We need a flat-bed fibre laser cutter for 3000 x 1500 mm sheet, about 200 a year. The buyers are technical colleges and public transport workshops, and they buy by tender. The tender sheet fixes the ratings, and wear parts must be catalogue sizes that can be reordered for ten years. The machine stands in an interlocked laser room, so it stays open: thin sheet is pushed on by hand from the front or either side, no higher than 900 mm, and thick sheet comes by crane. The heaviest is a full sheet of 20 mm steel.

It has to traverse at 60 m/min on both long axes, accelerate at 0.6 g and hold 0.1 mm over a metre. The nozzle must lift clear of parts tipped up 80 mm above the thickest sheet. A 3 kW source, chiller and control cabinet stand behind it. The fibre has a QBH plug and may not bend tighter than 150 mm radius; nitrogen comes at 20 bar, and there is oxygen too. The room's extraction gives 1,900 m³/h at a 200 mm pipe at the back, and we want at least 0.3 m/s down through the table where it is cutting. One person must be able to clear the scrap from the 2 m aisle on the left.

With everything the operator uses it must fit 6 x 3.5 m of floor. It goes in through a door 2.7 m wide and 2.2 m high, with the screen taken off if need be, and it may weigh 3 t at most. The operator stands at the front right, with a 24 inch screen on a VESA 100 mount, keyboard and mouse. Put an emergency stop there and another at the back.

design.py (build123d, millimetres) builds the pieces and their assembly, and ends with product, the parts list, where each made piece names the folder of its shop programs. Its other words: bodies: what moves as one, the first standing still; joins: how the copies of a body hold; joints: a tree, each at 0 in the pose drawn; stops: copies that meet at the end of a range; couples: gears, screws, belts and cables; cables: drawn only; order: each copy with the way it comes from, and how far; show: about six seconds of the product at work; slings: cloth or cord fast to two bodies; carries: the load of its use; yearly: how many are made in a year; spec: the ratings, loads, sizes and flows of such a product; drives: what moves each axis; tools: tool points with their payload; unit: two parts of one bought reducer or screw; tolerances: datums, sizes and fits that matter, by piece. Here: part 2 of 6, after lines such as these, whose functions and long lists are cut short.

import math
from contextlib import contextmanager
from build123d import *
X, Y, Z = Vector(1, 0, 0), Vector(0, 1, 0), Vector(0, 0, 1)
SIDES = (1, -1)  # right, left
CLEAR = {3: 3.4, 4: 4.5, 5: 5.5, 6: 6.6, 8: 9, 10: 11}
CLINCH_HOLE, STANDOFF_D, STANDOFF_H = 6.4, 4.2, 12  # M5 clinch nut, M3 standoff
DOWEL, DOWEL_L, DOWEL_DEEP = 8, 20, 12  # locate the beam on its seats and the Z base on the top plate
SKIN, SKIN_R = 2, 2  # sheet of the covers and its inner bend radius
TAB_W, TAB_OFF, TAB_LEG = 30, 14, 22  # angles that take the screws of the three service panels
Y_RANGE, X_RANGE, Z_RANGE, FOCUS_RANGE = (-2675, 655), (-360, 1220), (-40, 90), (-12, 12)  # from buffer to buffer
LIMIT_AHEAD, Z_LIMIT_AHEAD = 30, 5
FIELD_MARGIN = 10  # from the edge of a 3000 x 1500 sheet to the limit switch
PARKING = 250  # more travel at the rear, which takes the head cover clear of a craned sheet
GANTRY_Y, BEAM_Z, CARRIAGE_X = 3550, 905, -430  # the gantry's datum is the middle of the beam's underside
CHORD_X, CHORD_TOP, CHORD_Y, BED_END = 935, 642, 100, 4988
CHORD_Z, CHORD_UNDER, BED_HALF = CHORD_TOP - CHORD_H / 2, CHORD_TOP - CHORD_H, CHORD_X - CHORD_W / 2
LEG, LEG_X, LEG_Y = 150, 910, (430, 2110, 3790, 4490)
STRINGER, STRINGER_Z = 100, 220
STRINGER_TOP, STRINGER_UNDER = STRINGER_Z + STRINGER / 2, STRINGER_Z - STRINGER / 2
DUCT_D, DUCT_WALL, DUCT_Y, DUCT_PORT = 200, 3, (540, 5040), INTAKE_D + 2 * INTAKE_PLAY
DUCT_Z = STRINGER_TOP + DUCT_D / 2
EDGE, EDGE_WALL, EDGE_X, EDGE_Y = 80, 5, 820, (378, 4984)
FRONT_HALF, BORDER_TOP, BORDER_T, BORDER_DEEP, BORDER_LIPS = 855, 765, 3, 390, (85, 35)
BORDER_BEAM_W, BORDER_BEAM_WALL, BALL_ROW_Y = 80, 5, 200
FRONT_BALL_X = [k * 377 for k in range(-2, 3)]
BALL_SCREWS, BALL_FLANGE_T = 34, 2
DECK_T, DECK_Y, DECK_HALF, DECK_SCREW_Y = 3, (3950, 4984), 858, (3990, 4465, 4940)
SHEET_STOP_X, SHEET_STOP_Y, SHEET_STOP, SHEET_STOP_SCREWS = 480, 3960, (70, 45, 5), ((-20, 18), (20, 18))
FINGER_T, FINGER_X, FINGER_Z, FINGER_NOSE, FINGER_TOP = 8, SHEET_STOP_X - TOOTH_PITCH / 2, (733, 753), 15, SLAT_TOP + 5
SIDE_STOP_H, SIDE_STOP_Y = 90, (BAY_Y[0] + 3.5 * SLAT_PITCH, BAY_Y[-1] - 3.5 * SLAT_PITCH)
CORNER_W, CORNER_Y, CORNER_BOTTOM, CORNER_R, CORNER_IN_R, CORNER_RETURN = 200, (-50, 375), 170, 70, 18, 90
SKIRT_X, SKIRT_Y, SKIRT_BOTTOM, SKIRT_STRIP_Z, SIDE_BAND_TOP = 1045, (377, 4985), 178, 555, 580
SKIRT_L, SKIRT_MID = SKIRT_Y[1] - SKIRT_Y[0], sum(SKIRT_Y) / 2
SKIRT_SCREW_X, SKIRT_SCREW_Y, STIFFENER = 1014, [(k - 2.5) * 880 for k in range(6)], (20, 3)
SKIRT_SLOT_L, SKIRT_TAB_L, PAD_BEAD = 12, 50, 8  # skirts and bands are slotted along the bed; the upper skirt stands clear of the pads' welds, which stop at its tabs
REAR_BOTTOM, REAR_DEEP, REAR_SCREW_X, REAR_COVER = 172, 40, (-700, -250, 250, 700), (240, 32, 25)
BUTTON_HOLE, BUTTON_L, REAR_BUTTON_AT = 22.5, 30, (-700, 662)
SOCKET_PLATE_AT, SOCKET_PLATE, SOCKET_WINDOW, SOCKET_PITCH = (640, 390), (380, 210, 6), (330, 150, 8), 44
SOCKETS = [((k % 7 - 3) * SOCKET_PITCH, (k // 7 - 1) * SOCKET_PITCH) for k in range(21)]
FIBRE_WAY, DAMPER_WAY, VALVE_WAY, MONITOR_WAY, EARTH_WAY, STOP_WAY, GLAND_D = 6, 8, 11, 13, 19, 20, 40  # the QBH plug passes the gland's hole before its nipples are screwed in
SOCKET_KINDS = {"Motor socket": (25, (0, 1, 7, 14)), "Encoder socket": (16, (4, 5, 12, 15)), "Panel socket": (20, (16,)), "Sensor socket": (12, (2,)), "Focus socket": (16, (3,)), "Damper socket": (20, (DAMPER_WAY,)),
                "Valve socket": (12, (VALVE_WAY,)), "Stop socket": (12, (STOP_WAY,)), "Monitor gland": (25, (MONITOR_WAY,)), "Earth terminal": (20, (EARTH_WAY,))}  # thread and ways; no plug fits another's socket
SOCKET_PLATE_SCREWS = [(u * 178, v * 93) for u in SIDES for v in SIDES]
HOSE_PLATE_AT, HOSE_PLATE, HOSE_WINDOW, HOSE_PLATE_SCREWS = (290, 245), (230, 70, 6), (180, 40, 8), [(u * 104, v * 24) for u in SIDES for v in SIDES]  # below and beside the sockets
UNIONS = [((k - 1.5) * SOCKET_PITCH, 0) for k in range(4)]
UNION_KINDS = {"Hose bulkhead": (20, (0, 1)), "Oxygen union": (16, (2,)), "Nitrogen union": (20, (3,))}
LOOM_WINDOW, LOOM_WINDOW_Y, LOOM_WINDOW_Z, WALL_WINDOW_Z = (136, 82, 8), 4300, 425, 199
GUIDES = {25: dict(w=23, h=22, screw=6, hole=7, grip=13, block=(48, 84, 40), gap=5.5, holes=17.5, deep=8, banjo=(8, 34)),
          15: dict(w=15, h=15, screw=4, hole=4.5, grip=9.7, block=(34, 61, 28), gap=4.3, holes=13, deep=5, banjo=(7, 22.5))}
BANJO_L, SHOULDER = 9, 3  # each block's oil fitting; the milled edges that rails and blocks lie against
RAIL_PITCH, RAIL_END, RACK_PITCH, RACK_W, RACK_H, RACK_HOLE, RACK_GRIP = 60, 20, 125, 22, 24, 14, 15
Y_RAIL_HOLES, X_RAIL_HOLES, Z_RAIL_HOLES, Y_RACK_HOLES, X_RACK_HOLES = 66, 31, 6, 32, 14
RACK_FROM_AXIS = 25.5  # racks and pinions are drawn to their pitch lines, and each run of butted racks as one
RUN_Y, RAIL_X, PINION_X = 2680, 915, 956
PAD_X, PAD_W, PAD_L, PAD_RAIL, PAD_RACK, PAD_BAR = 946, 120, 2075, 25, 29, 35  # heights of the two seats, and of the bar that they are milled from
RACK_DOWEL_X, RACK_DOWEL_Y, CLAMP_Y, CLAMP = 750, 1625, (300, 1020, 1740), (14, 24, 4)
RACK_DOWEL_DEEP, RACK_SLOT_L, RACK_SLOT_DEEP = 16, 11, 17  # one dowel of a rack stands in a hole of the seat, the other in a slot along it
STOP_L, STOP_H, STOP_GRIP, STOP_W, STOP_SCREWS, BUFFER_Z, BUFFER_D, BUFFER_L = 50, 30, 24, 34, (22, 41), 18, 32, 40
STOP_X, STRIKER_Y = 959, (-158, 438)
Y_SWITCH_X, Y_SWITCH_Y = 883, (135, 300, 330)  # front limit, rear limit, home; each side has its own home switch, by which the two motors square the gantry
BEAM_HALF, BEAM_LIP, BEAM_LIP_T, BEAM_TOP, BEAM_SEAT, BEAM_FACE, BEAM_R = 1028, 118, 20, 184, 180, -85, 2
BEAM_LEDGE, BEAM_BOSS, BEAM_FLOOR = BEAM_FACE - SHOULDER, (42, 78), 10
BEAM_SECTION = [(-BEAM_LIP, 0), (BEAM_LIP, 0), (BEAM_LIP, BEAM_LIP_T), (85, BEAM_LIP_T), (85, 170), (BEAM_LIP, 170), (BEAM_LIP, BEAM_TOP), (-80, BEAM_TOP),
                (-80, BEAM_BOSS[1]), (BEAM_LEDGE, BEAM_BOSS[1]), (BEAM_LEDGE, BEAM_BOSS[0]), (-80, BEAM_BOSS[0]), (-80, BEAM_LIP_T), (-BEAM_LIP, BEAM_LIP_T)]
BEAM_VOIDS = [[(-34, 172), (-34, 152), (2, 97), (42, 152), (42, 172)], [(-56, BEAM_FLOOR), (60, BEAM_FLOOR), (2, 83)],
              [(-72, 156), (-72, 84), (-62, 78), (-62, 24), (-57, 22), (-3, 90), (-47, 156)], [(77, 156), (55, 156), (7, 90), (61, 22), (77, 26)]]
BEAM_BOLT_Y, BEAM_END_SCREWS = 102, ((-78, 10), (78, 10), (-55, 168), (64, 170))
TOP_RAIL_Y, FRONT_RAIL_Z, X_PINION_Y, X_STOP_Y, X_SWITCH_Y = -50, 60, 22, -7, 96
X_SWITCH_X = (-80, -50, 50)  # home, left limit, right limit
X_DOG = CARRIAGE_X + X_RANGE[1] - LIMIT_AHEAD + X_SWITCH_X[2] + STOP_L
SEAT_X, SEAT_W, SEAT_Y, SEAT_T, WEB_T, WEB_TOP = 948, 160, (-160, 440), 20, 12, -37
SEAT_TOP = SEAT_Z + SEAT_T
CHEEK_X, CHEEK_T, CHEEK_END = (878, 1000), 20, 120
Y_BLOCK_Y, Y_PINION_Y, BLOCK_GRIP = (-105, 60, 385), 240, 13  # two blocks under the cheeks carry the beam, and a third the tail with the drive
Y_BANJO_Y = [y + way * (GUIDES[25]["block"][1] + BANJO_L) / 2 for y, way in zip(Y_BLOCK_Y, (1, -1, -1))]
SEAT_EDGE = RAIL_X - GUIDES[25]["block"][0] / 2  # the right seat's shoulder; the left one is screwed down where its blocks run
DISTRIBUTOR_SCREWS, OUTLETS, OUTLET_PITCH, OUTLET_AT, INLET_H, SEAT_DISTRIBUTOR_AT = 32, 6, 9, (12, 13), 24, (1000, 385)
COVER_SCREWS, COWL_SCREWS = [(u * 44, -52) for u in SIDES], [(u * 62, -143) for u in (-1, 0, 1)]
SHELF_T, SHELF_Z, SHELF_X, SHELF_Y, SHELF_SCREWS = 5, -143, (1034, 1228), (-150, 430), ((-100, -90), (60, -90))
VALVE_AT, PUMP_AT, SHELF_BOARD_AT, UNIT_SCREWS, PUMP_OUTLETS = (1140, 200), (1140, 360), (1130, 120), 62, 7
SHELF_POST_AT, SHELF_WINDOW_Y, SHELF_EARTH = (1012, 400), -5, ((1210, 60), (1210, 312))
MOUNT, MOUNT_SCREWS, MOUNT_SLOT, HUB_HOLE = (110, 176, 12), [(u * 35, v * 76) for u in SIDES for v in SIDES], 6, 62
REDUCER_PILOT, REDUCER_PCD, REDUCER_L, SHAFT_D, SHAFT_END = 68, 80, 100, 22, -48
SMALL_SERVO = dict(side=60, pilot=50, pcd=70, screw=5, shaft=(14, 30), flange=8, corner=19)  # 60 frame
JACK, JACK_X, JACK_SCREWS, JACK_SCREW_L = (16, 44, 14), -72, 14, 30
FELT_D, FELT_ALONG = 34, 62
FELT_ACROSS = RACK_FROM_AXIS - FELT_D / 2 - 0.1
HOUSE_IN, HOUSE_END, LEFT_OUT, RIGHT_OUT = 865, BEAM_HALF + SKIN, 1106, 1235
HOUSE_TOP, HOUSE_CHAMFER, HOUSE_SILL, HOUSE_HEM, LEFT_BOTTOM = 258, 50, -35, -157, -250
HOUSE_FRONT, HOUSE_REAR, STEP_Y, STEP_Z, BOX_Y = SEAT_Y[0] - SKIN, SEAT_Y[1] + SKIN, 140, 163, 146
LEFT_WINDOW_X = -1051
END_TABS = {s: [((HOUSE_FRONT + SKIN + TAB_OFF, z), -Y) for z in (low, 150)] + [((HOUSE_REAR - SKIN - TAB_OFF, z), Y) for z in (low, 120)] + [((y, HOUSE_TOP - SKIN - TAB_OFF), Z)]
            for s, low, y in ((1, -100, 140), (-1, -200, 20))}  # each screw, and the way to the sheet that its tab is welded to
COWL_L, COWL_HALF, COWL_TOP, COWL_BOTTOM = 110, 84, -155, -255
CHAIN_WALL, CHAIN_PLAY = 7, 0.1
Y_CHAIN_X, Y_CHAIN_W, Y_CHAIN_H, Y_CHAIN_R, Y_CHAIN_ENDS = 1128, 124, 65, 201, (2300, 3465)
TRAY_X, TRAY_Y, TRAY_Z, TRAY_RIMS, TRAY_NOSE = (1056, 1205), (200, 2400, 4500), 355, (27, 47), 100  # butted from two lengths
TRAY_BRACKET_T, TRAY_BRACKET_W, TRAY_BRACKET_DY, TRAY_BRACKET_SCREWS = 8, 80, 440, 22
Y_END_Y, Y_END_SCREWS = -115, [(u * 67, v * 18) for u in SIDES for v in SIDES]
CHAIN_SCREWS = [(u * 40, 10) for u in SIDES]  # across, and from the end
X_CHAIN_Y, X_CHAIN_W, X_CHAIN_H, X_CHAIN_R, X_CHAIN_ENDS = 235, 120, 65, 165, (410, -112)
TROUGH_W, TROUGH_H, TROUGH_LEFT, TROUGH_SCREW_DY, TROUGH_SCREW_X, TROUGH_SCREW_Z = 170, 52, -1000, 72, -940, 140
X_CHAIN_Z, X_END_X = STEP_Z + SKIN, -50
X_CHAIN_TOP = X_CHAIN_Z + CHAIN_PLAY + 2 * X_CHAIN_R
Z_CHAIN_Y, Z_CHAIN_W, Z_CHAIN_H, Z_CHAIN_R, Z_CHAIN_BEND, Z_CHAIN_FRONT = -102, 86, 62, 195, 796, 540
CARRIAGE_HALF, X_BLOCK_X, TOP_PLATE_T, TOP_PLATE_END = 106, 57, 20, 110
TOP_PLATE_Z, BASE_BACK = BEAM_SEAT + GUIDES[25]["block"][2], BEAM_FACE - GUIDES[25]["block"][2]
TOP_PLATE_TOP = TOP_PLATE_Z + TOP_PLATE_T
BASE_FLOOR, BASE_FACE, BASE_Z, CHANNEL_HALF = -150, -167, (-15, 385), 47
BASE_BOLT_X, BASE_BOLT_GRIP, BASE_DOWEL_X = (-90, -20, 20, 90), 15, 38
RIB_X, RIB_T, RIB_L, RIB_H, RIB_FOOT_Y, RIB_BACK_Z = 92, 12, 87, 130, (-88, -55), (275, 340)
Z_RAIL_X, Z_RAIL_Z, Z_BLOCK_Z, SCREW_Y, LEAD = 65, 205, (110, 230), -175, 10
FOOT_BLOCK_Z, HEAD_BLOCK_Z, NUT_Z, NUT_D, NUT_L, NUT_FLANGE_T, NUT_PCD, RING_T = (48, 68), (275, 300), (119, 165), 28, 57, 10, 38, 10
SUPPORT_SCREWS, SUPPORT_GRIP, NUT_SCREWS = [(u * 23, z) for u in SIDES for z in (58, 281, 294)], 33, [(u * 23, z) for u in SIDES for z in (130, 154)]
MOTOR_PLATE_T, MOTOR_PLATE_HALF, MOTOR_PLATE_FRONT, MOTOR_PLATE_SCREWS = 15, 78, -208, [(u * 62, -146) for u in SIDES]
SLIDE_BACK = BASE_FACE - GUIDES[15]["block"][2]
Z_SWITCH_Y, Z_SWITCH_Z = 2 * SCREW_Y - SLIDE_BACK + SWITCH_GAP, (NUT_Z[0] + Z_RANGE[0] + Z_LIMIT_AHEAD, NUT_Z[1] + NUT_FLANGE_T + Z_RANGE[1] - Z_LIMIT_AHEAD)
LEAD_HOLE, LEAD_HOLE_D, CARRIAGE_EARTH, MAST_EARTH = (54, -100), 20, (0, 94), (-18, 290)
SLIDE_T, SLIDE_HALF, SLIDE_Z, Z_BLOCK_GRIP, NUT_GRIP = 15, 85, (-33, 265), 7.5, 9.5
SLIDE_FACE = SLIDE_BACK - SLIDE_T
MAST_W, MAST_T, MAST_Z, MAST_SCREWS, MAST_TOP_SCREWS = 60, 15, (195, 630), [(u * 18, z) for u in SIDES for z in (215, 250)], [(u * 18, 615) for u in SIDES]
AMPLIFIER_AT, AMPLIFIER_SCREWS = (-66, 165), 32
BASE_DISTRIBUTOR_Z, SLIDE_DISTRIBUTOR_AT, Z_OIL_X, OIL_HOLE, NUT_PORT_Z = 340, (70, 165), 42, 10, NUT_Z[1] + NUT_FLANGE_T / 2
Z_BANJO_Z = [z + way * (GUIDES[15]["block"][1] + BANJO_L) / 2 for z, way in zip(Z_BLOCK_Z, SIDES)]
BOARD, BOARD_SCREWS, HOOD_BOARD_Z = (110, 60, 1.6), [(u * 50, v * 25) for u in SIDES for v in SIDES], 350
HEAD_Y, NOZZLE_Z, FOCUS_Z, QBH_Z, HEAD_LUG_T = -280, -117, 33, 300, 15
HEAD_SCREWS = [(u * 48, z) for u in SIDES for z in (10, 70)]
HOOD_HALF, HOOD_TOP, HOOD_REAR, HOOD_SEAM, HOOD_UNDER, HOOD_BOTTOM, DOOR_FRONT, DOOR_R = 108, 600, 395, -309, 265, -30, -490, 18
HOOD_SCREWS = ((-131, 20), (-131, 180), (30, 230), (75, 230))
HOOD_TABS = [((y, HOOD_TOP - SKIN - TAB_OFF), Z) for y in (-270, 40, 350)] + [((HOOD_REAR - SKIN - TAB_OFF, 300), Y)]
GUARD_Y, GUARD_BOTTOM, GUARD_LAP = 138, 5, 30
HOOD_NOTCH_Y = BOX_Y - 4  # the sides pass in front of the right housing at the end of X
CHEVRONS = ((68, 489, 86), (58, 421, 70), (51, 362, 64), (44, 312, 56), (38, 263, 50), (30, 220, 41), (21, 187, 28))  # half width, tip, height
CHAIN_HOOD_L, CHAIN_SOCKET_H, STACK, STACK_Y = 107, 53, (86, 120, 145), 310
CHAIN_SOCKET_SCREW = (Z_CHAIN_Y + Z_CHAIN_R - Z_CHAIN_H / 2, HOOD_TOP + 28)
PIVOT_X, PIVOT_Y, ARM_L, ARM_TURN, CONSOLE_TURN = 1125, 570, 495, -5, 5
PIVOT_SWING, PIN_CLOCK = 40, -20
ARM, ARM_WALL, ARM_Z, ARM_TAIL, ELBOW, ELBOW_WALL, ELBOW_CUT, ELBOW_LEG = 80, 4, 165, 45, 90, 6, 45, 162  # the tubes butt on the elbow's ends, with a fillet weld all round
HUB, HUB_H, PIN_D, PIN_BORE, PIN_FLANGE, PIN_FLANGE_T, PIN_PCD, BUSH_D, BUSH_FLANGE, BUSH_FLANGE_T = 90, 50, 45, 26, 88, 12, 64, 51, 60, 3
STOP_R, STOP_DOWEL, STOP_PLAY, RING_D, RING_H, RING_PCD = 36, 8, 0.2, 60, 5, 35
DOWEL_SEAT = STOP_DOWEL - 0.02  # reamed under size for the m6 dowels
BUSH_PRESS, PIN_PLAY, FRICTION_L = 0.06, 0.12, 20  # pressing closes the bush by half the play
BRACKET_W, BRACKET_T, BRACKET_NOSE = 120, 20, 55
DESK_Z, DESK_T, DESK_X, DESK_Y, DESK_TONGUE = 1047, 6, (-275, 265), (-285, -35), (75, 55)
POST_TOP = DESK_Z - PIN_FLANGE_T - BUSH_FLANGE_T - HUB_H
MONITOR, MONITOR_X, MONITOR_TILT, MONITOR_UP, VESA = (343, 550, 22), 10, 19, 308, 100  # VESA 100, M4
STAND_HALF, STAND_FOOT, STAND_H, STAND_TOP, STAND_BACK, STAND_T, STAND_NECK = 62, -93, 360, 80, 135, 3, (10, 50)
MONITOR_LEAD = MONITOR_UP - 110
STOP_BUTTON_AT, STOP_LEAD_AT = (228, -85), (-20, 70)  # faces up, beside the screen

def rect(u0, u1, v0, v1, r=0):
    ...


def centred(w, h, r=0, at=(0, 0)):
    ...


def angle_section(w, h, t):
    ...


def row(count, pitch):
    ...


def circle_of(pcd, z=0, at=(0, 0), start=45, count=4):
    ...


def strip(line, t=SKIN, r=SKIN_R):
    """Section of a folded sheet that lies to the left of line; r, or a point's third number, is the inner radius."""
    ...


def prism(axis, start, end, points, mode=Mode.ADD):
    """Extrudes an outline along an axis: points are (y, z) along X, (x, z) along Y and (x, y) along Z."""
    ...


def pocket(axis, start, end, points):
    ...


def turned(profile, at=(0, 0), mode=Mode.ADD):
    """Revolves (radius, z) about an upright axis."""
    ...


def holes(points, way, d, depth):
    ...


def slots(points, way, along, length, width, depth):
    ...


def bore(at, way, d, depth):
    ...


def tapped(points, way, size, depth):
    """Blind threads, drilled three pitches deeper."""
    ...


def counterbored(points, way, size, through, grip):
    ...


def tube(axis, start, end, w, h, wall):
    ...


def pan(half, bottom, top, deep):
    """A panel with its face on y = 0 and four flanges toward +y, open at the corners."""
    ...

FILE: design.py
def make_border():
    with BuildPart() as border:
        prism("X", 0.5 - FRONT_HALF, FRONT_HALF - 0.5, strip([(BORDER_DEEP, -BORDER_LIPS[1]), (BORDER_DEEP, 0), (0, 0), (0, -BORDER_LIPS[0])], BORDER_T, BORDER_T))
        holes([(x + u * BALL_SCREWS, BALL_ROW_Y, 0) for x in FRONT_BALL_X for u in SIDES], -Z, CLEAR[5], BORDER_T)
    return border.part


def make_upper_skirt():
    pad = PAD_X + PAD_W / 2 - SKIRT_X
    with BuildPart() as skirt:
        prism("Y", -SKIRT_L / 2, SKIRT_L / 2, strip([(0, SKIRT_STRIP_Z - CHORD_TOP), (0, SKIN), (pad + PAD_BEAD, SKIN)]))
        for y in SKIRT_SCREW_Y:
            prism("Z", 0, SKIN, rect(pad + 1, pad + PAD_BEAD, y - SKIRT_TAB_L / 2, y + SKIRT_TAB_L / 2))
        slots([(SKIRT_SCREW_X - SKIRT_X, y, 0) for y in SKIRT_SCREW_Y], Z, Y, SKIRT_SLOT_L, CLEAR[6], SKIN)
    return skirt.part


def make_side_band():
    with BuildPart() as band:  # the floor of the groove between the upper and the lower skirt
        prism("X", 0, SKIN, rect(-SKIRT_L / 2, SKIRT_L / 2, CHORD_UNDER - CHORD_Z, SIDE_BAND_TOP - CHORD_Z))
        slots([(0, y, 0) for y in SKIRT_SCREW_Y], X, Y, SKIRT_SLOT_L, CLEAR[6], SKIN)
    return band.part


def lower_skirt(windows):
    with BuildPart() as skirt:
        prism("Y", -SKIRT_L / 2, SKIRT_L / 2, strip([(0, SKIRT_BOTTOM - CHORD_UNDER), (0, 0), (-45, 0)]))
        slots([(SKIRT_SCREW_X - SKIRT_X, y, 0) for y in SKIRT_SCREW_Y], -Z, Y, SKIRT_SLOT_L, CLEAR[6], SKIN)
        for w, h, r, y, z in windows:
            pocket("X", -SKIN, 0, centred(w, h, r, (y - SKIRT_MID, z - CHORD_UNDER)))
    return skirt.part


def make_left_skirt():
    return lower_skirt([])


def make_right_skirt():
    return lower_skirt([(BRACKET_W + 16, 72, 8, PIVOT_Y, STRINGER_TOP + 30), (*LOOM_WINDOW, LOOM_WINDOW_Y, LOOM_WINDOW_Z)])  # openings for the console's bracket and the loom


def make_skirt_stiffener():
    with BuildPart() as angle:
        prism("Y", -SKIRT_L / 2, SKIRT_L / 2, angle_section(STIFFENER[0], *STIFFENER))
    return angle.part


def make_rear_panel():
    with BuildPart() as panel:
        pan(FRONT_HALF + CORNER_W, 0, BORDER_TOP - REAR_BOTTOM, REAR_DEEP)
        holes([(x, 0, CHORD_Z - REAR_BOTTOM) for x in REAR_SCREW_X], Y, CLEAR[6], SKIN)
        holes([(0, 0, DUCT_Z - REAR_BOTTOM)], Y, DUCT_D + 6, SKIN)
        holes([(-REAR_BUTTON_AT[0], 0, REAR_BUTTON_AT[1] - REAR_BOTTOM)], Y, BUTTON_HOLE, SKIN)
        for (x, z), window, screws in ((SOCKET_PLATE_AT, SOCKET_WINDOW, SOCKET_PLATE_SCREWS), (HOSE_PLATE_AT, HOSE_WINDOW, HOSE_PLATE_SCREWS)):
            holes([(u - x, 0, z + v - REAR_BOTTOM) for u, v in screws], Y, CLINCH_HOLE, SKIN)
            pocket("Y", 0, SKIN, centred(*window, (-x, z - REAR_BOTTOM)))
    return panel.part


def make_rear_cover():
    w, deep, high = REAR_COVER
    with BuildPart() as cover:  # stands on the middle of the rear panel
        prism("X", -w / 2, w / 2, strip([(deep / 2, 0), (deep / 2, high), (-deep / 2, high), (-deep / 2, 0)]))
    return cover.part


def fitting_plate(size, screws, places, openings):
    with BuildPart() as plate:
        prism("Y", 0, size[2], centred(*size[:2], 8))
        for d, ways in openings:
            holes([(places[k][0], 0, places[k][1]) for k in ways], Y, d, size[2])
        holes([(u, 0, v) for u, v in screws], Y, CLEAR[5], size[2])
    return plate.part


def make_socket_plate():
    return fitting_plate(SOCKET_PLATE, SOCKET_PLATE_SCREWS, SOCKETS, [*SOCKET_KINDS.values(), (GLAND_D + 0.5, (FIBRE_WAY,))])


def make_hose_plate():
    return fitting_plate(HOSE_PLATE, HOSE_PLATE_SCREWS, UNIONS, UNION_KINDS.values())


def make_rear_deck():
    deep, lips = DECK_Y[1] - DECK_Y[0], EDGE_X - EDGE / 2 - 5
    with BuildPart() as deck:
        prism("X", -lips, lips, strip([(deep, -40), (deep, DECK_T), (0, DECK_T), (0, -40)], DECK_T, DECK_T))
        prism("Z", 0, DECK_T, rect(-DECK_HALF, DECK_HALF, 8, deep - 8))
        holes([(s * EDGE_X, y - DECK_Y[0], 0) for s in SIDES for y in DECK_SCREW_Y], Z, CLEAR[5], DECK_T)
        holes([(s * SHEET_STOP_X + u, SHEET_STOP_Y + v - DECK_Y[0], 0) for s in SIDES for u, v in SHEET_STOP_SCREWS], Z, CLINCH_HOLE, DECK_T)
    return deck.part


def make_sheet_stop():
    w, leg, t = SHEET_STOP
    with BuildPart() as stop:  # keeps a sheet off the deck, and carries a stop finger
        prism("X", -w / 2, w / 2, angle_section(leg, leg, t))
        holes([(u, v, 0) for u, v in SHEET_STOP_SCREWS], Z, CLEAR[5], t)
    return stop.part


FIELD_LEFT = CARRIAGE_X + X_RANGE[0] + LIMIT_AHEAD + FIELD_MARGIN
FIELD_REAR = GANTRY_Y + HEAD_Y + Y_RANGE[1] - PARKING - LIMIT_AHEAD - FIELD_MARGIN


def make_stop_finger():
    (low, high), face = (z - FINGER_TOP for z in FINGER_Z), FIELD_REAR - SHEET_STOP_Y
    with BuildPart() as finger:  # lies between the slats' teeth; its nose is the rear edge of the cutting field
        prism("X", -FINGER_T / 2, FINGER_T / 2, [(0, low), (0, high), (face + FINGER_NOSE - high, high), (face + FINGER_NOSE, 0), (face, 0), (face, low)])
    return finger.part


def make_side_stop():
    face = FIELD_LEFT + EDGE_X - EDGE / 2
    with BuildPart() as stop:  # the left edge of the cutting field; a sheet on the ball transfers passes over it
        prism("Y", -FINGER_T / 2, FINGER_T / 2, [(0, -SIDE_STOP_H), (face, face - SIDE_STOP_H), (face, 0), (face - FINGER_NOSE, 0), (0, FINGER_NOSE - face)])
    return stop.part


TRAY_W = TRAY_X[1] - TRAY_X[0]
TRAY_SECTION = [(0, TRAY_RIMS[0] - SKIN), (0, -SKIN), (TRAY_W, -SKIN), (TRAY_W, TRAY_RIMS[1] - SKIN)]


def make_rear_chain_tray():
    with BuildPart() as tray:
        prism("Y", 0, TRAY_Y[2] - TRAY_Y[1], strip(TRAY_SECTION))
    return tray.part


def make_front_chain_tray():
    bend = SKIN + SKIN_R
    with BuildPart() as tray:
        prism("Y", TRAY_NOSE + 2, TRAY_Y[1] - TRAY_Y[0], strip(TRAY_SECTION))
        prism("Z", -SKIN, 0, [(bend + 1, TRAY_NOSE + 2), (bend + 1, 0), (TRAY_W - bend - 1, 0, TRAY_NOSE - bend), (TRAY_W - bend - 1, TRAY_NOSE + 2)])
        holes([(Y_CHAIN_X + u - TRAY_X[0], Y_CHAIN_ENDS[0] - v - TRAY_Y[0], 0) for u, v in CHAIN_SCREWS], -Z, CLEAR[5], SKIN)
    return tray.part


def make_tray_nose():
    edge = TRAY_W - SKIN_R - 1
    with BuildPart() as nose:
        prism("Z", -SKIN, TRAY_RIMS[1] - SKIN, strip([(0, -SKIN), (edge, -SKIN), (edge, TRAY_NOSE + 1)], SKIN, TRAY_NOSE - SKIN - SKIN_R))
    return nose.part


def make_tray_bracket():
    t, rise, high = TRAY_BRACKET_T, TRAY_X[0] + 12 - LEG_X, TRAY_Z - SKIN - STRINGER_UNDER
    with BuildPart() as bracket:
        prism("Y", -TRAY_BRACKET_W / 2, TRAY_BRACKET_W / 2, strip([(TRAY_X[1] - 15 - LEG_X, high), (rise, high), (rise, 0), (-40, 0)], t, 12))
        holes([(u * TRAY_BRACKET_SCREWS, 0, 0) for u in SIDES], -Z, CLEAR[6], t)
    return bracket.part


# ---- Gantry
def block_holes(size, u, v):
    return [(u + a * GUIDES[size]["holes"], v + b * GUIDES[size]["holes"]) for a in SIDES for b in SIDES]


X_STOP = CARRIAGE_X + X_RANGE[1] + CARRIAGE_HALF + BUFFER_L
X_RACK_Y = X_PINION_Y + RACK_FROM_AXIS
TOP_SHOULDER, FRONT_SHOULDER = TOP_RAIL_Y + GUIDES[25]["w"] / 2, FRONT_RAIL_Z - GUIDES[25]["w"] / 2


def make_beam():
    with BuildPart() as beam:
        prism("X", -BEAM_HALF, BEAM_HALF, [(*p, 0 if p[1] in (0, BEAM_TOP) or p[0] == BEAM_LEDGE else BEAM_R) for p in BEAM_SECTION])
        for void in BEAM_VOIDS:  # crossed ribs
            pocket("X", -BEAM_HALF, BEAM_HALF, [(*p, BEAM_R) for p in void])
        pocket("X", -BEAM_HALF, BEAM_HALF, rect(BEAM_FACE, TOP_SHOULDER, BEAM_SEAT, BEAM_TOP))
        pocket("X", -BEAM_HALF, BEAM_HALF, rect(BEAM_LEDGE, BEAM_FACE, FRONT_SHOULDER, BEAM_BOSS[1]))
        tapped([(x, TOP_RAIL_Y, BEAM_SEAT) for x in row(X_RAIL_HOLES, RAIL_PITCH)], -Z, 6, 15)
        tapped([(x, BEAM_FACE, FRONT_RAIL_Z) for x in row(X_RAIL_HOLES, RAIL_PITCH)], Y, 6, 15)
        tapped([(x, X_RACK_Y + RACK_HOLE, BEAM_TOP) for x in row(X_RACK_HOLES, RACK_PITCH)], -Z, 6, 15)
        for s in SIDES:
            holes([(s * (X_STOP + d), X_STOP_Y, BEAM_TOP) for d in STOP_SCREWS] + [(s * (X_DOG - d), X_SWITCH_Y, BEAM_TOP) for d in STOP_SCREWS], -Z, 6, 15)
            holes([(s * x, v * BEAM_BOLT_Y, 0) for x in CHEEK_X for v in SIDES], Z, CLEAR[10], BEAM_LIP_T)
            holes([(s * x, BEAM_BOLT_Y, BEAM_TOP) for x in CHEEK_X], -Z, 20, 15)  # for the key
            holes([(s * CHEEK_X[0], 0, 0)], Z, DOWEL, DOWEL_L)
            slots([(s * CHEEK_X[1], 0, 0)], Z, X, RACK_SLOT_L, DOWEL, BEAM_FLOOR)  # takes up the scatter between a seat's two dowels
            tapped([(s * BEAM_HALF, y, z) for y, z in BEAM_END_SCREWS], -s * X, 6, 13)
        holes([(RACK_DOWEL_X, X_RACK_Y + RACK_HOLE, BEAM_TOP)], -Z, DOWEL, 2 * DOWEL_L)
        with BuildSketch(Plane((-RACK_DOWEL_X, X_RACK_Y + RACK_HOLE, BEAM_TOP), X, Z)):
            SlotOverall(RACK_SLOT_L, DOWEL)
        extrude(amount=-RACK_SLOT_DEEP, mode=Mode.SUBTRACT)
    return beam.part


Y_SWITCHES = {1: Y_SWITCH_Y, -1: Y_SWITCH_Y[2:]}


def seat_base(s):
    def at(points):
        return [(s * (x - SEAT_X), y, SEAT_T) for x, y in points]

    with BuildPart() as base:
        prism("Z", 0, SEAT_T, rect(-SEAT_W / 2, SEAT_W / 2, *SEAT_Y))
        if s > 0:
            prism("Z", -SHOULDER, 0, rect(-SEAT_W / 2, SEAT_EDGE - SEAT_X, *SEAT_Y))
        holes(at([(PINION_X, Y_PINION_Y)]), -Z, HUB_HOLE, SEAT_T)
        counterbored(at(p for y in Y_BLOCK_Y for p in block_holes(25, RAIL_X, y)), -Z, 6, SEAT_T, BLOCK_GRIP)
        holes(at([(PINION_X + u, Y_PINION_Y + v) for u, v in MOUNT_SCREWS + [(FELT_ACROSS, FELT_ALONG)]]), -Z, 8, SEAT_T)
        holes(at((PINION_X + JACK_X, Y_PINION_Y + v * JACK_SCREWS) for v in SIDES), -Z, 5, SEAT_T + SHOULDER)
        holes(at((STOP_X, y + way * d) for y, way in zip(STRIKER_Y, SIDES) for d in STOP_SCREWS), -Z, 6, SEAT_T)
        holes(at((RAIL_X, y) for y in Y_BANJO_Y), -Z, CLEAR[8], SEAT_T)  # for the blocks' oil lines
        if s > 0:
            holes(at([SHELF_POST_AT]), -Z, 8, SEAT_T)
        else:
            holes(at((SEAT_DISTRIBUTOR_AT[0], SEAT_DISTRIBUTOR_AT[1] + v * DISTRIBUTOR_SCREWS) for v in SIDES), -Z, 4, SEAT_T)
        holes(at((Y_SWITCH_X, y) for y in Y_SWITCHES[s]), -Z, 12, SEAT_T + SHOULDER)
    return base.part


def make_right_seat_base():
    return seat_base(1)


def make_left_seat_base():
    return seat_base(-1)


def make_seat_cheek():
    nose = SEAT_Y[0] + WEB_T
    with BuildPart() as cheek:
        prism("X", -CHEEK_T / 2, CHEEK_T / 2, [(nose, SEAT_TOP), (CHEEK_END, SEAT_TOP), (CHEEK_END, 0), (-BEAM_LIP, 0), (-BEAM_LIP, WEB_TOP, 10), (nose, WEB_TOP)])
        tapped([(0, v * BEAM_BOLT_Y, 0) for v in SIDES], -Z, 10, 25)
        holes([(0, 0, 0)], -Z, DOWEL, DOWEL_DEEP)
        holes([(-CHEEK_T / 2, y, z) for y, z in SHELF_SCREWS], X, 8, CHEEK_T)
    return cheek.part


def make_seat_end_web():
    with BuildPart() as web:
        prism("Y", -WEB_T / 2, WEB_T / 2, rect(-SEAT_W / 2, SEAT_W / 2, 0, WEB_TOP - SEAT_TOP))
        holes([(x, -WEB_T / 2, z - SEAT_TOP) for x, z in COVER_SCREWS + COWL_SCREWS], Y, 6, WEB_T)
    return web.part


def make_seat_cross_web():
    with BuildPart() as web:
        prism("Y", -WEB_T / 2, WEB_T / 2, rect(0, CHEEK_X[1] - CHEEK_X[0] - CHEEK_T, 0, WEB_TOP - SEAT_TOP))
    return web.part


def make_reducer_plate():
    with BuildPart() as plate:
        prism("Z", 0, MOUNT[2], centred(*MOUNT[:2], 6))
        bore((0, 0, MOUNT[2]), -Z, REDUCER_PILOT, MOUNT[2])
        counterbored(circle_of(REDUCER_PCD), Z, 6, MOUNT[2], 5.5)
        holes([(FELT_ACROSS, v * FELT_ALONG, 0) for v in SIDES], Z, CLEAR[8], MOUNT[2])  # for the oil line
        for at in MOUNT_SCREWS:  # slots set the backlash
            pocket("Z", 0, MOUNT[2], centred(CLEAR[8] + MOUNT_SLOT, CLEAR[8], CLEAR[8] / 2, at))
    return plate.part


def make_jack_block():
    with BuildPart() as jack:
        prism("Z", 0, JACK[2], centred(*JACK[:2]))
        holes([(0, v * JACK_SCREWS, 0) for v in SIDES], Z, CLEAR[5], JACK[2])
        holes([(-JACK[0] / 2, 0, MOUNT[2] / 2)], X, 6, JACK[0])
    return jack.part


def make_beam_end_plate():
    top, front = HOUSE_TOP - 2 * SKIN, HOUSE_FRONT + 2 * SKIN
    with BuildPart() as plate:
        prism("X", 0, SKIN, [(front, -25), (STEP_Y - 2 * SKIN, -25), (STEP_Y - 2 * SKIN, top, 3), (front + HOUSE_CHAMFER, top), (front, top - HOUSE_CHAMFER)])
        holes([(0, y, z) for y, z in BEAM_END_SCREWS], X, CLEAR[6], SKIN)
    return plate.part


BROW = [(HOUSE_FRONT + HOUSE_CHAMFER, HOUSE_TOP), (HOUSE_FRONT, HOUSE_TOP - HOUSE_CHAMFER)]
LEFT_PROFILE = [(HOUSE_REAR, LEFT_BOTTOM), (HOUSE_REAR, STEP_Z), (STEP_Y, STEP_Z), (STEP_Y, HOUSE_TOP), *BROW, (HOUSE_FRONT, LEFT_BOTTOM)]
RIGHT_PROFILE = [(HOUSE_REAR, HOUSE_HEM), (HOUSE_REAR, HOUSE_TOP), *BROW, (HOUSE_FRONT, HOUSE_HEM)]


def housing(s, out, profile):
    """Front, roof and back of a beam end's housing in one strip; the beam and its bellows take the inner front corner."""
    with BuildPart() as wrap:
        prism("X", s * HOUSE_IN, s * (out - SKIN), strip(profile))
        pocket("X", s * HOUSE_IN, s * HOUSE_END, rect(HOUSE_FRONT, BOX_Y, HOUSE_SILL, HOUSE_TOP))
        holes([(s * SEAT_X + x, HOUSE_FRONT, z) for x, z in COVER_SCREWS + COWL_SCREWS], Y, CLEAR[6], HOUSE_REAR - HOUSE_FRONT)
        if s > 0:  # the side chain passes under it
            pocket("X", HOUSE_END + 2 * SKIN, out, rect(HOUSE_FRONT, HOUSE_REAR, HOUSE_HEM, SHELF_Z))
        else:  # the trough lies on it, and the motor's leads drop through it
            pocket("X", -HOUSE_IN, -HOUSE_END, rect(HOUSE_FRONT, HOUSE_REAR, LEFT_BOTTOM, HOUSE_HEM))
            holes([(TROUGH_SCREW_X, X_CHAIN_Y + v * TROUGH_SCREW_DY, STEP_Z) for v in SIDES], -Z, CLINCH_HOLE, SKIN)
            pocket("Z", STEP_Z - SKIN, STEP_Z, centred(LOOM_WINDOW[1], LOOM_WINDOW[0], LOOM_WINDOW[2], (LEFT_WINDOW_X, Y_PINION_Y)))
    return wrap.part


def make_left_housing():
    return housing(-1, LEFT_OUT, LEFT_PROFILE)


def make_right_housing():
    return housing(1, RIGHT_OUT, RIGHT_PROFILE)


def make_left_housing_end():
    with BuildPart() as end:
        prism("X", 0, SKIN, strip(LEFT_PROFILE)[:len(LEFT_PROFILE)])
        holes([(0, *at) for at, _ in END_TABS[-1]], X, CLEAR[5], SKIN)
    return end.part


def make_right_housing_end():
    with BuildPart() as end:
        prism("X", -SKIN, 0, [(HOUSE_REAR, SHELF_Z), *strip(RIGHT_PROFILE)[1:len(RIGHT_PROFILE) - 1], (HOUSE_FRONT, SHELF_Z)])
        holes([(0, *at) for at, _ in END_TABS[1]], -X, CLEAR[5], SKIN)
    return end.part


def make_panel_tab():
    with BuildPart() as tab:  # about its screw, with the panel on z = 0
        prism("X", -TAB_W / 2, TAB_W / 2, strip([(TAB_OFF, -TAB_LEG), (TAB_OFF, 0), (TAB_OFF - TAB_LEG - 3, 0)]))
        holes([(0, 0, 0)], -Z, CLINCH_HOLE, SKIN)
    return tab.part


def housing_wall(s, top):
    plan = [(0, SEAT_Y[1] - 3), (0, BOX_Y), (s * (HOUSE_END - HOUSE_IN), BOX_Y)]
    with BuildPart() as wall:
        prism("Z", HOUSE_SILL + 10, top - SKIN, strip(plan[::s]))
        prism("X", 0, s * SKIN, [(CHEEK_END + 1, HOUSE_HEM), (SEAT_Y[1], HOUSE_HEM), (SEAT_Y[1], top - SKIN, SKIN_R), (BOX_Y + 8, top - SKIN), (BOX_Y + 8, HOUSE_SILL + 5), (CHEEK_END + 1, HOUSE_SILL + 5)])
        if s > 0:  # the loom leaves for the trough
            pocket("X", 0, SKIN, centred(*LOOM_WINDOW, (X_CHAIN_Y, WALL_WINDOW_Z)))
            holes([(0, X_CHAIN_Y + v * 50, TROUGH_SCREW_Z) for v in SIDES], X, CLINCH_HOLE, SKIN)
    return wall.part


def make_left_housing_wall():
    return housing_wall(-1, STEP_Z)


def make_right_housing_wall():
    return housing_wall(1, HOUSE_TOP)

def make_cowl():
    gap, low, up = SKIN + SKIN_R + 1, COWL_BOTTOM - COWL_TOP, COWL_SCREWS[0][1] - COWL_TOP
    with BuildPart() as cowl:  # covers the blocks' wipers and the striker, and takes the end of a bellows
        prism("Y", gap - COWL_L, -gap, strip([(COWL_HALF, low), (COWL_HALF, 0), (-COWL_HALF, 0), (-COWL_HALF, low)]))
        prism("X", gap - COWL_HALF, COWL_HALF - gap, strip([(-SKIN, up + 9), (-SKIN, 0), (-COWL_L, 0), (-COWL_L, low)]))
        pocket("Y", -COWL_L, SKIN - COWL_L, rect(15 - COWL_HALF, COWL_HALF - 15, low - 5, -18, 3))
        holes([(x, 0, up) for x, _ in COWL_SCREWS], -Y, CLEAR[6], SKIN)
    return cowl.part


def make_trough():
    y = TROUGH_W / 2
    with BuildPart() as trough:
        prism("X", TROUGH_LEFT, HOUSE_IN - 6, strip([(-y, TROUGH_H), (-y, 0), (y, 0), (y, TROUGH_H)]))
        prism("Y", 6 - y, y - 6, strip([(HOUSE_IN, TROUGH_SCREW_Z - STEP_Z - 14), (HOUSE_IN, SKIN), (0, SKIN)]))
        holes([(x, v * TROUGH_SCREW_DY, 0) for x in (TROUGH_SCREW_X, X_END_X) for v in SIDES], Z, CLEAR[5], SKIN)
        holes([(HOUSE_IN, v * 50, TROUGH_SCREW_Z - STEP_Z) for v in SIDES], -X, CLEAR[5], SKIN)
    return trough.part


def make_valve_shelf():
    cheek = CHEEK_X[1] + CHEEK_T / 2
    with BuildPart() as shelf:
        prism("Y", SHELF_SCREWS[0][0] - 30, SHELF_SCREWS[1][0] + 30, strip([(cheek, 75), (cheek, 0), (SHELF_X[1], 0)], SHELF_T, SHELF_T))
        prism("Z", 0, SHELF_T, rect(*SHELF_X, *SHELF_Y, 6))
        prism("Z", 0, SHELF_T, rect(SHELF_POST_AT[0] - 12, SHELF_X[0] + 12, SHELF_POST_AT[1] - 15, SHELF_POST_AT[1] + 15, 6))
        holes([(*SHELF_POST_AT, 0)], Z, CLEAR[8], SHELF_T)
        pocket("Z", 0, SHELF_T, centred(*LOOM_WINDOW, (Y_CHAIN_X, SHELF_WINDOW_Y)))
        holes([(cheek, y, z - SHELF_Z) for y, z in SHELF_SCREWS], X, CLEAR[8], SHELF_T)
        holes([(Y_CHAIN_X + u, Y_END_Y + v, 0) for u, v in Y_END_SCREWS], Z, CLEAR[5], SHELF_T)
        holes([(x + u * UNIT_SCREWS, y, 0) for x, y in (VALVE_AT, PUMP_AT) for u in SIDES] + [(*at, 0) for at in SHELF_EARTH], Z, 5, SHELF_T)
        holes([(SHELF_BOARD_AT[0] + u, SHELF_BOARD_AT[1] + v, 0) for u, v in BOARD_SCREWS], Z, STANDOFF_D, SHELF_T)
    return shelf.part


# ---- Carriage and slide
X_BLOCK_HOLES = {where: [p for s in SIDES for p in block_holes(25, s * X_BLOCK_X, v)] for where, v in (("top", TOP_RAIL_Y), ("front", FRONT_RAIL_Z))}
Z_BLOCK_HOLES = [p for s in SIDES for z in Z_BLOCK_Z for p in block_holes(15, s * Z_RAIL_X, z)]
TOP_PLATE_MID = TOP_PLATE_Z + TOP_PLATE_T / 2


def make_top_plate():
    def under(points):
        return [(x, y, 0) for x, y in points]

    with BuildPart() as plate:
        prism("Z", 0, TOP_PLATE_T, rect(-CARRIAGE_HALF, CARRIAGE_HALF, BASE_BACK, TOP_PLATE_END))
        holes([(0, X_PINION_Y, 0)], Z, HUB_HOLE, TOP_PLATE_T)
        counterbored([(x, y, TOP_PLATE_T) for x, y in X_BLOCK_HOLES["top"]], -Z, 6, TOP_PLATE_T, BLOCK_GRIP)
        counterbored(under((s * RIB_X, y) for s in SIDES for y in RIB_FOOT_Y), Z, 6, TOP_PLATE_T, BLOCK_GRIP)
        holes(under([(v, X_PINION_Y + u) for u, v in MOUNT_SCREWS + [(FELT_ACROSS, FELT_ALONG)]]), Z, 8, TOP_PLATE_T)
        holes(under((s * JACK_SCREWS, X_PINION_Y + JACK_X) for s in SIDES) + under([CARRIAGE_EARTH]), Z, 5, TOP_PLATE_T)
        holes(under((s * (CARRIAGE_HALF - d), X_STOP_Y) for s in SIDES for d in STOP_SCREWS), Z, 6, TOP_PLATE_T)
        holes(under((x, X_SWITCH_Y) for x in X_SWITCH_X), Z, 12, TOP_PLATE_T)
        holes(under((s * LEAD_HOLE[0], LEAD_HOLE[1]) for s in SIDES), Z, LEAD_HOLE_D, TOP_PLATE_T)
        holes([(s * BASE_DOWEL_X, BASE_BACK, TOP_PLATE_T / 2) for s in SIDES], Y, DOWEL, DOWEL_DEEP)
        tapped([(x, BASE_BACK, TOP_PLATE_T / 2) for x in BASE_BOLT_X], Y, 8, 18)
        for s in SIDES:
            tapped([(s * CARRIAGE_HALF, y, z - TOP_PLATE_Z) for y, z in HOOD_SCREWS if y > BASE_BACK], -s * X, 5, 12)
    return plate.part


def make_carriage_rib():
    with BuildPart() as rib:
        prism("X", -RIB_T / 2, RIB_T / 2, [(0, 0), (RIB_L, 0), (RIB_L, 25), (25, RIB_H), (0, RIB_H)])
        tapped([(0, y - BASE_BACK, 0) for y in RIB_FOOT_Y], Z, 6, 15)
        tapped([(0, 0, z - TOP_PLATE_TOP) for z in RIB_BACK_Z], Y, 6, 15)
    return rib.part


Z_SHOULDER = Z_RAIL_X - GUIDES[15]["w"] / 2


def make_z_base():
    thick = BASE_BACK - BASE_FACE
    with BuildPart() as base:
        prism("Y", BASE_FACE, BASE_BACK, rect(-CARRIAGE_HALF, CARRIAGE_HALF, *BASE_Z))
        prism("Y", BASE_FACE - SHOULDER, BASE_FACE, rect(-Z_SHOULDER, Z_SHOULDER, *BASE_Z))
        pocket("Z", *BASE_Z, rect(-CHANNEL_HALF, CHANNEL_HALF, BASE_FACE - SHOULDER, BASE_FLOOR))
        holes([(s * BASE_DOWEL_X, BASE_FACE, TOP_PLATE_MID) for s in SIDES], Y, DOWEL, thick)
        tapped([(s * DISTRIBUTOR_SCREWS, BASE_BACK, BASE_DISTRIBUTOR_Z) for s in SIDES], -Y, 4, 11)
        counterbored([(x, BASE_FACE, z) for x, z in X_BLOCK_HOLES["front"] + [(s * RIB_X, z) for s in SIDES for z in RIB_BACK_Z]], Y, 6, thick, BLOCK_GRIP)
        counterbored([(x, BASE_FACE, TOP_PLATE_MID) for x in BASE_BOLT_X], Y, 8, thick, BASE_BOLT_GRIP)
        tapped([(s * Z_RAIL_X, BASE_FACE, Z_RAIL_Z + z) for s in SIDES for z in row(Z_RAIL_HOLES, RAIL_PITCH)], Y, 4, 12)
        tapped([(x, BASE_FLOOR, z) for x, z in SUPPORT_SCREWS], Y, 6, 15)
        holes([(0, BASE_FACE, z) for z in Z_SWITCH_Z], Y, 12, thick)
        tapped([(x, y, BASE_Z[1]) for x, y in MOTOR_PLATE_SCREWS], -Z, 8, 18)
        for s in SIDES:
            tapped([(s * CARRIAGE_HALF, y, z) for y, z in HOOD_SCREWS if y < BASE_BACK], -s * X, 5, 12)
    return base.part


def make_motor_plate():
    with BuildPart() as plate:
        prism("Z", 0, MOTOR_PLATE_T, [(-MOTOR_PLATE_HALF, BASE_BACK), (-MOTOR_PLATE_HALF, BASE_FACE), (-36, MOTOR_PLATE_FRONT, 6), (36, MOTOR_PLATE_FRONT, 6), (MOTOR_PLATE_HALF, BASE_FACE), (MOTOR_PLATE_HALF, BASE_BACK)])
        bore((0, SCREW_Y, MOTOR_PLATE_T), -Z, SMALL_SERVO["pilot"], MOTOR_PLATE_T)
        holes(circle_of(SMALL_SERVO["pcd"], at=(0, SCREW_Y)), Z, 5, MOTOR_PLATE_T)
        holes([(x, y, 0) for x, y in MOTOR_PLATE_SCREWS], Z, CLEAR[8], MOTOR_PLATE_T)
    return plate.part


def make_nut_housing():
    high, half = NUT_Z[1] - NUT_Z[0], SCREW_Y - SLIDE_BACK
    with BuildPart() as house:  # takes an SFU1610 nut: 28 body, 38 bolt circle; of steel, for the Z switches to see
        prism("Z", 0, high, centred(60, 2 * half))
        bore((0, 0, high), -Z, NUT_D, high)
        tapped(circle_of(NUT_PCD, high), -Z, 5, 12)
        tapped([(x, -half, z - NUT_Z[0]) for x, z in NUT_SCREWS], Y, 5, 12)
    return house.part


def make_slide_plate():
    with BuildPart() as plate:
        prism("Y", 0, SLIDE_T, rect(-SLIDE_HALF, SLIDE_HALF, *SLIDE_Z, 8))
        counterbored([(x, 0, z) for x, z in Z_BLOCK_HOLES], Y, 4, SLIDE_T, Z_BLOCK_GRIP)
        counterbored([(x, 0, z) for x, z in NUT_SCREWS], Y, 5, SLIDE_T, NUT_GRIP)
        holes([(x, 0, z) for x, z in HEAD_SCREWS + MAST_SCREWS], Y, 6, SLIDE_T)
        holes([(AMPLIFIER_AT[0], 0, AMPLIFIER_AT[1] + v * AMPLIFIER_SCREWS) for v in SIDES], Y, 4, SLIDE_T)
        holes([(SLIDE_DISTRIBUTOR_AT[0], 0, SLIDE_DISTRIBUTOR_AT[1] + v * DISTRIBUTOR_SCREWS) for v in SIDES], Y, 4, SLIDE_T)
        holes([(0, 0, NUT_PORT_Z)] + [(s * Z_OIL_X, 0, z) for s in SIDES for z in Z_BANJO_Z], Y, OIL_HOLE, SLIDE_T)
    return plate.part


def make_chain_mast():
    with BuildPart() as mast:
        prism("Z", 0, MAST_Z[1] - MAST_Z[0], rect(-MAST_W / 2, MAST_W / 2, -MAST_T, 0))
        holes([(x, 0, z - MAST_Z[0]) for x, z in MAST_SCREWS + MAST_TOP_SCREWS], -Y, CLEAR[6], MAST_T)
        holes([(MAST_EARTH[0], 0, MAST_EARTH[1] - MAST_Z[0])], -Y, 5, MAST_T)  # the slide's earth point
    return mast.part


def make_junction_board():
    with BuildPart() as board:
        prism("Z", 0, BOARD[2], centred(*BOARD[:2]))
        holes([(u, v, 0) for u, v in BOARD_SCREWS], Z, 3.2, BOARD[2])
    return board.part


# ---- Head cover
def hood_side(left):
    r, beam, skirt = SKIN + SKIN_R, -BEAM_LIP - 4, TOP_PLATE_Z + 3
    with BuildPart() as side:
        prism("X", 0, SKIN, [(HOOD_SEAM + 1, HOOD_TOP), (HOOD_SEAM + 1, -2), (-285, HOOD_BOTTOM, 4), (beam, HOOD_BOTTOM, 2), (beam, skirt, 2), (HOOD_NOTCH_Y, skirt, 2), (HOOD_NOTCH_Y, HOOD_UNDER, 2), (HOOD_REAR, HOOD_UNDER, r), (HOOD_REAR, HOOD_TOP, r)])
        holes([(0, y, z) for y, z in HOOD_SCREWS], X, CLEAR[5], SKIN)
        if left:  # the loom comes in from the cross chain
            pocket("X", 0, SKIN, centred(X_CHAIN_W - 8, X_CHAIN_H - 8, 6, (X_CHAIN_Y, X_CHAIN_TOP - X_CHAIN_H / 2)))
        else:  # comes off for the drives, the switches and the board
            holes([(0, *at) for at, _ in HOOD_TABS], X, CLEAR[5], SKIN)
    return side.part


def make_left_hood_side():
    return hood_side(True)


def make_right_hood_side():
    return hood_side(False)


def make_hood_roof():
    with BuildPart() as roof:
        prism("X", -CARRIAGE_HALF, CARRIAGE_HALF, strip([(BOX_Y + 4, HOOD_UNDER), (HOOD_REAR, HOOD_UNDER), (HOOD_REAR, HOOD_TOP), (HOOD_SEAM + 1, HOOD_TOP)]))
        for opening in (rect(-54, 54, HOOD_SEAM - 10, SLIDE_FACE + 13, 4), centred(Z_CHAIN_W - 2 * CHAIN_WALL, Z_CHAIN_H - 2 * CHAIN_WALL, 4, (0, CHAIN_SOCKET_SCREW[0])), centred(60, 90, 8, (0, STACK_Y))):
            pocket("Z", HOOD_TOP - SKIN, HOOD_TOP, opening)
        holes([(u, HOOD_REAR, HOOD_BOARD_Z + v) for u, v in BOARD_SCREWS], -Y, STANDOFF_D, SKIN)
    return roof.part


def make_rack_guard():
    with BuildPart() as guard:  # closes the back of the carriage between the bellows
        prism("X", -CARRIAGE_HALF, CARRIAGE_HALF, strip([(GUARD_Y + GUARD_LAP, HOOD_UNDER), (GUARD_Y, HOOD_UNDER), (GUARD_Y, GUARD_BOTTOM)]))
    return guard.part


def make_chain_bracket():
    half = X_CHAIN_W / 2 + SKIN + SKIN_R + 1
    with BuildPart() as bracket:
        prism("X", -CHAIN_HOOD_L, 0, strip([(half, -X_CHAIN_H - 6), (half, SKIN), (-half, SKIN), (-half, -X_CHAIN_H - 6)]))
        holes([(X_CHAIN_ENDS[1] + HOOD_HALF - v, u, 0) for u, v in CHAIN_SCREWS], Z, CLEAR[5], SKIN)
    return bracket.part


def make_chain_socket():
    half, front = Z_CHAIN_W / 2 + SKIN, -Z_CHAIN_H / 2 - SKIN - SKIN_R
    with BuildPart() as socket:
        prism("Z", 0, CHAIN_SOCKET_H, strip([(-half, 50), (-half, front), (half, front), (half, 50)]))
        holes([(-half, 0, CHAIN_SOCKET_SCREW[1] - HOOD_TOP)], X, CLEAR[5], 2 * half)
    return socket.part


def make_vent_stack():
    x, y, high, gap = STACK[0] / 2, STACK[1] / 2, STACK[2], SKIN + SKIN_R + 1
    with BuildPart() as stack:  # lets the motors' warm air out; open to the right
        prism("Z", 0, high - gap, strip([(x, y), (-x, y), (-x, -y), (x, -y)]))
        prism("Y", gap - y, y - gap, strip([(x, high), (-x, high), (-x, 0)]))
    return stack.part


def make_hood_door():
    with BuildPart() as door:
        prism("Z", -2, HOOD_TOP - SKIN, strip([(-HOOD_HALF, HOOD_SEAM - 1), (-HOOD_HALF, DOOR_FRONT), (HOOD_HALF, DOOR_FRONT), (HOOD_HALF, HOOD_SEAM - 1)], SKIN, DOOR_R - SKIN))
        pocket("X", -HOOD_HALF, HOOD_HALF, [(DOOR_FRONT - 1, -3), (HOOD_SEAM - 1, -3), (HOOD_SEAM - 1, 0), (-428, 143, 20), (DOOR_FRONT - 1, 143)])
        for half, tip, high in CHEVRONS:
            pocket("Y", DOOR_FRONT, DOOR_FRONT + SKIN, [(-half, tip + high), (-0.1 * half, tip), (0.1 * half, tip), (half, tip + high), (0.64 * half, tip + high), (0, tip + 0.3 * high), (-0.64 * half, tip + high)])
    return door.part


def make_door_lid():
    with BuildPart() as lid:
        prism("Z", -SKIN, 0, [(-HOOD_HALF, HOOD_SEAM - 1), (-HOOD_HALF, DOOR_FRONT, DOOR_R), (HOOD_HALF, DOOR_FRONT, DOOR_R), (HOOD_HALF, HOOD_SEAM - 1)])
    return lid.part


def make_door_pane():
    with BuildPart() as pane:  # closes the chevron openings from inside
        prism("Y", 0, SKIN, rect(-82, 82, CHEVRONS[-1][1] - 15, sum(CHEVRONS[0][1:]) + 12, 5))
    return pane.part


# ---- Console
def make_console_bracket():
    with BuildPart() as bracket:
        prism("Z", 0, BRACKET_T, [(LEG_X - STRINGER / 2 - PIVOT_X, -BRACKET_W / 2), (BRACKET_NOSE, -BRACKET_W / 2, 40), (BRACKET_NOSE, BRACKET_W / 2, 40), (LEG_X - STRINGER / 2 - PIVOT_X, BRACKET_W / 2)])
        holes([(0, 0, 0)], Z, PIN_BORE, BRACKET_T)
        holes(circle_of(PIN_PCD, start=45 + PIN_CLOCK), Z, 6, BRACKET_T)
    return bracket.part


PIN_L = PIN_FLANGE_T + BUSH_FLANGE_T + HUB_H + 0.2


def make_pivot_pin():
    bore, r, rim = PIN_BORE / 2, (PIN_D - PIN_PLAY) / 2, PIN_FLANGE / 2
    with BuildPart() as pin:
        turned([(bore, 0), (rim, 0), (rim, -PIN_FLANGE_T), (r, -PIN_FLANGE_T), (r, 1 - PIN_L), (r - 1, -PIN_L), (bore, -PIN_L)])
        counterbored(circle_of(PIN_PCD, -PIN_FLANGE_T), Z, 6, PIN_FLANGE_T, 5.5)
        holes([(u * STOP_R, 0, 0) for u in SIDES], -Z, DOWEL_SEAT, PIN_FLANGE_T)
        tapped(circle_of(RING_PCD, -PIN_L), Z, 4, 10)
    return pin.part


def make_pivot_hub():
    swing = PIVOT_SWING - math.degrees(STOP_PLAY / STOP_R)
    with BuildPart() as hub:
        prism("Z", 0, HUB_H, centred(HUB, HUB, 10))
        bore((0, 0, HUB_H), -Z, BUSH_D, HUB_H)
        holes([(0, HUB / 2, HUB_H / 2)], -Y, 8, HUB / 2)
        with BuildSketch(Plane.XY.offset(HUB_H)):  # the stop dowels' tracks
            for middle in (0, 180):
                SlotArc(Edge.make_circle(STOP_R, start_angle=middle - swing, end_angle=middle + swing), STOP_DOWEL + 2 * STOP_PLAY)
        extrude(amount=-6, mode=Mode.SUBTRACT)
    return hub.part


def make_pivot_bush():
    bore, r = PIN_D / 2, (BUSH_D + BUSH_PRESS) / 2
    with BuildPart() as bush:
        turned([(bore, BUSH_FLANGE_T), (BUSH_FLANGE / 2, BUSH_FLANGE_T), (BUSH_FLANGE / 2, 0), (r, 0), (r, 1 - HUB_H), (r - 0.5, -HUB_H), (bore, -HUB_H)])
        holes([(0, BUSH_D, -HUB_H / 2)], -Y, CLEAR[8], BUSH_D)
    return bush.part


def make_retaining_ring():
    with BuildPart() as ring:
        turned(rect(PIN_BORE / 2, RING_D / 2, -RING_H, 0))
        holes(circle_of(RING_PCD), -Z, CLEAR[4], RING_H)
    return ring.part


def make_arm_tube():
    with BuildPart() as arm:
        tube("X", -ARM_TAIL, ARM_L - ELBOW_LEG, ARM, ARM, ARM_WALL)
        holes([(0, 0, -ARM / 2)], Z, RING_D + 2, ARM)
    return arm.part


def make_arm_cap():
    with BuildPart() as cap:
        prism("X", -SKIN, 0, centred(ARM, ARM, 2 * ARM_WALL))
    return cap.part


MITRE = math.tan(math.radians(22.5)) * ELBOW


def make_elbow_leg():
    with BuildPart() as leg:
        tube("X", ELBOW_CUT - ELBOW_LEG, MITRE / 2, ELBOW, ELBOW, ELBOW_WALL)
        pocket("Y", -ELBOW / 2, ELBOW / 2, [(MITRE / 2, -ELBOW / 2), (MITRE / 2, ELBOW / 2), (-MITRE / 2, ELBOW / 2)])
    return leg.part


def make_elbow_wedge():
    half = ELBOW_CUT / math.sqrt(2)
    with BuildPart() as wedge:
        tube("X", -half - MITRE / 2, half + MITRE / 2, ELBOW, ELBOW, ELBOW_WALL)
        for s in SIDES:
            pocket("Y", -ELBOW / 2, ELBOW / 2, [(s * (half + MITRE / 2), -ELBOW / 2), (s * (half + MITRE / 2), ELBOW / 2), (s * (half - MITRE / 2), ELBOW / 2)])
    return wedge.part


def make_console_post():
    with BuildPart() as post:
        tube("Z", ARM_Z + ELBOW_LEG - POST_TOP, 0, ARM, ARM, ARM_WALL)
    return post.part


def make_keyboard_tray():
    w, back = DESK_TONGUE
    with BuildPart() as tray:
        prism("Z", -DESK_T, 0, [(DESK_X[0], DESK_Y[0], 15), (DESK_X[1], DESK_Y[0], 15), (DESK_X[1], DESK_Y[1], 15), (MONITOR_X + w, DESK_Y[1], 15), (MONITOR_X + w, back, 10), (MONITOR_X - w, back, 10), (MONITOR_X - w, DESK_Y[1], 15), (DESK_X[0], DESK_Y[1], 15)])
        holes([(0, 0, 0)], -Z, PIN_BORE, DESK_T)
        holes(circle_of(PIN_PCD), -Z, 6, DESK_T)
        holes([(*STOP_BUTTON_AT, 0)], -Z, BUTTON_HOLE, DESK_T)
    return tray.part


SCREEN = Plane((0, STAND_FOOT, 0), X, (0, -math.cos(math.radians(MONITOR_TILT)), math.sin(math.radians(MONITOR_TILT))))  # the stand's sloping face
STAND_PROFILE = [(STAND_NECK[0], 0), (*STAND_NECK, 6), (STAND_BACK, STAND_NECK[1]), (STAND_TOP, STAND_H), (STAND_FOOT + STAND_H * math.tan(math.radians(MONITOR_TILT)), STAND_H), (STAND_FOOT, 0)]
VESA_HOLES = [(u * VESA / 2, MONITOR_UP + v * VESA / 2) for u in SIDES for v in SIDES]


def make_stand_face():
    half = STAND_HALF - STAND_T
    with BuildPart() as face:
        prism("X", -half, half, strip([*STAND_PROFILE[3:5], tuple(SCREEN.from_local_coords((0, 1.2)))[1:]], STAND_T, STAND_T))
        holes([SCREEN.from_local_coords(p) for p in VESA_HOLES], -SCREEN.z_dir, CLEAR[4], STAND_T)
        holes([SCREEN.from_local_coords((0, MONITOR_LEAD))], -SCREEN.z_dir, PIN_BORE, STAND_T)  # for the lead
    return face.part


def stand_side(lead):
    with BuildPart() as side:
        prism("X", 0, STAND_T, [*STAND_PROFILE[:4], (*STAND_PROFILE[4], 2 * STAND_T), STAND_PROFILE[5]])
        if lead:  # of the stop button
            holes([(0, *STOP_LEAD_AT)], X, PIN_BORE, STAND_T)
    return side.part


def make_left_stand_side():
    return stand_side(False)


def make_right_stand_side():
    return stand_side(True)


# ---- Bought parts, to their catalogue sizes
def hexagon(across):
    return [p[:2] for p in circle_of(across / math.cos(math.pi / 6), start=0, count=6)]


def shank(size, length):
    return [(0, -length), (size / 2 - 0.6, -length), (size / 2, 0.6 - length)]
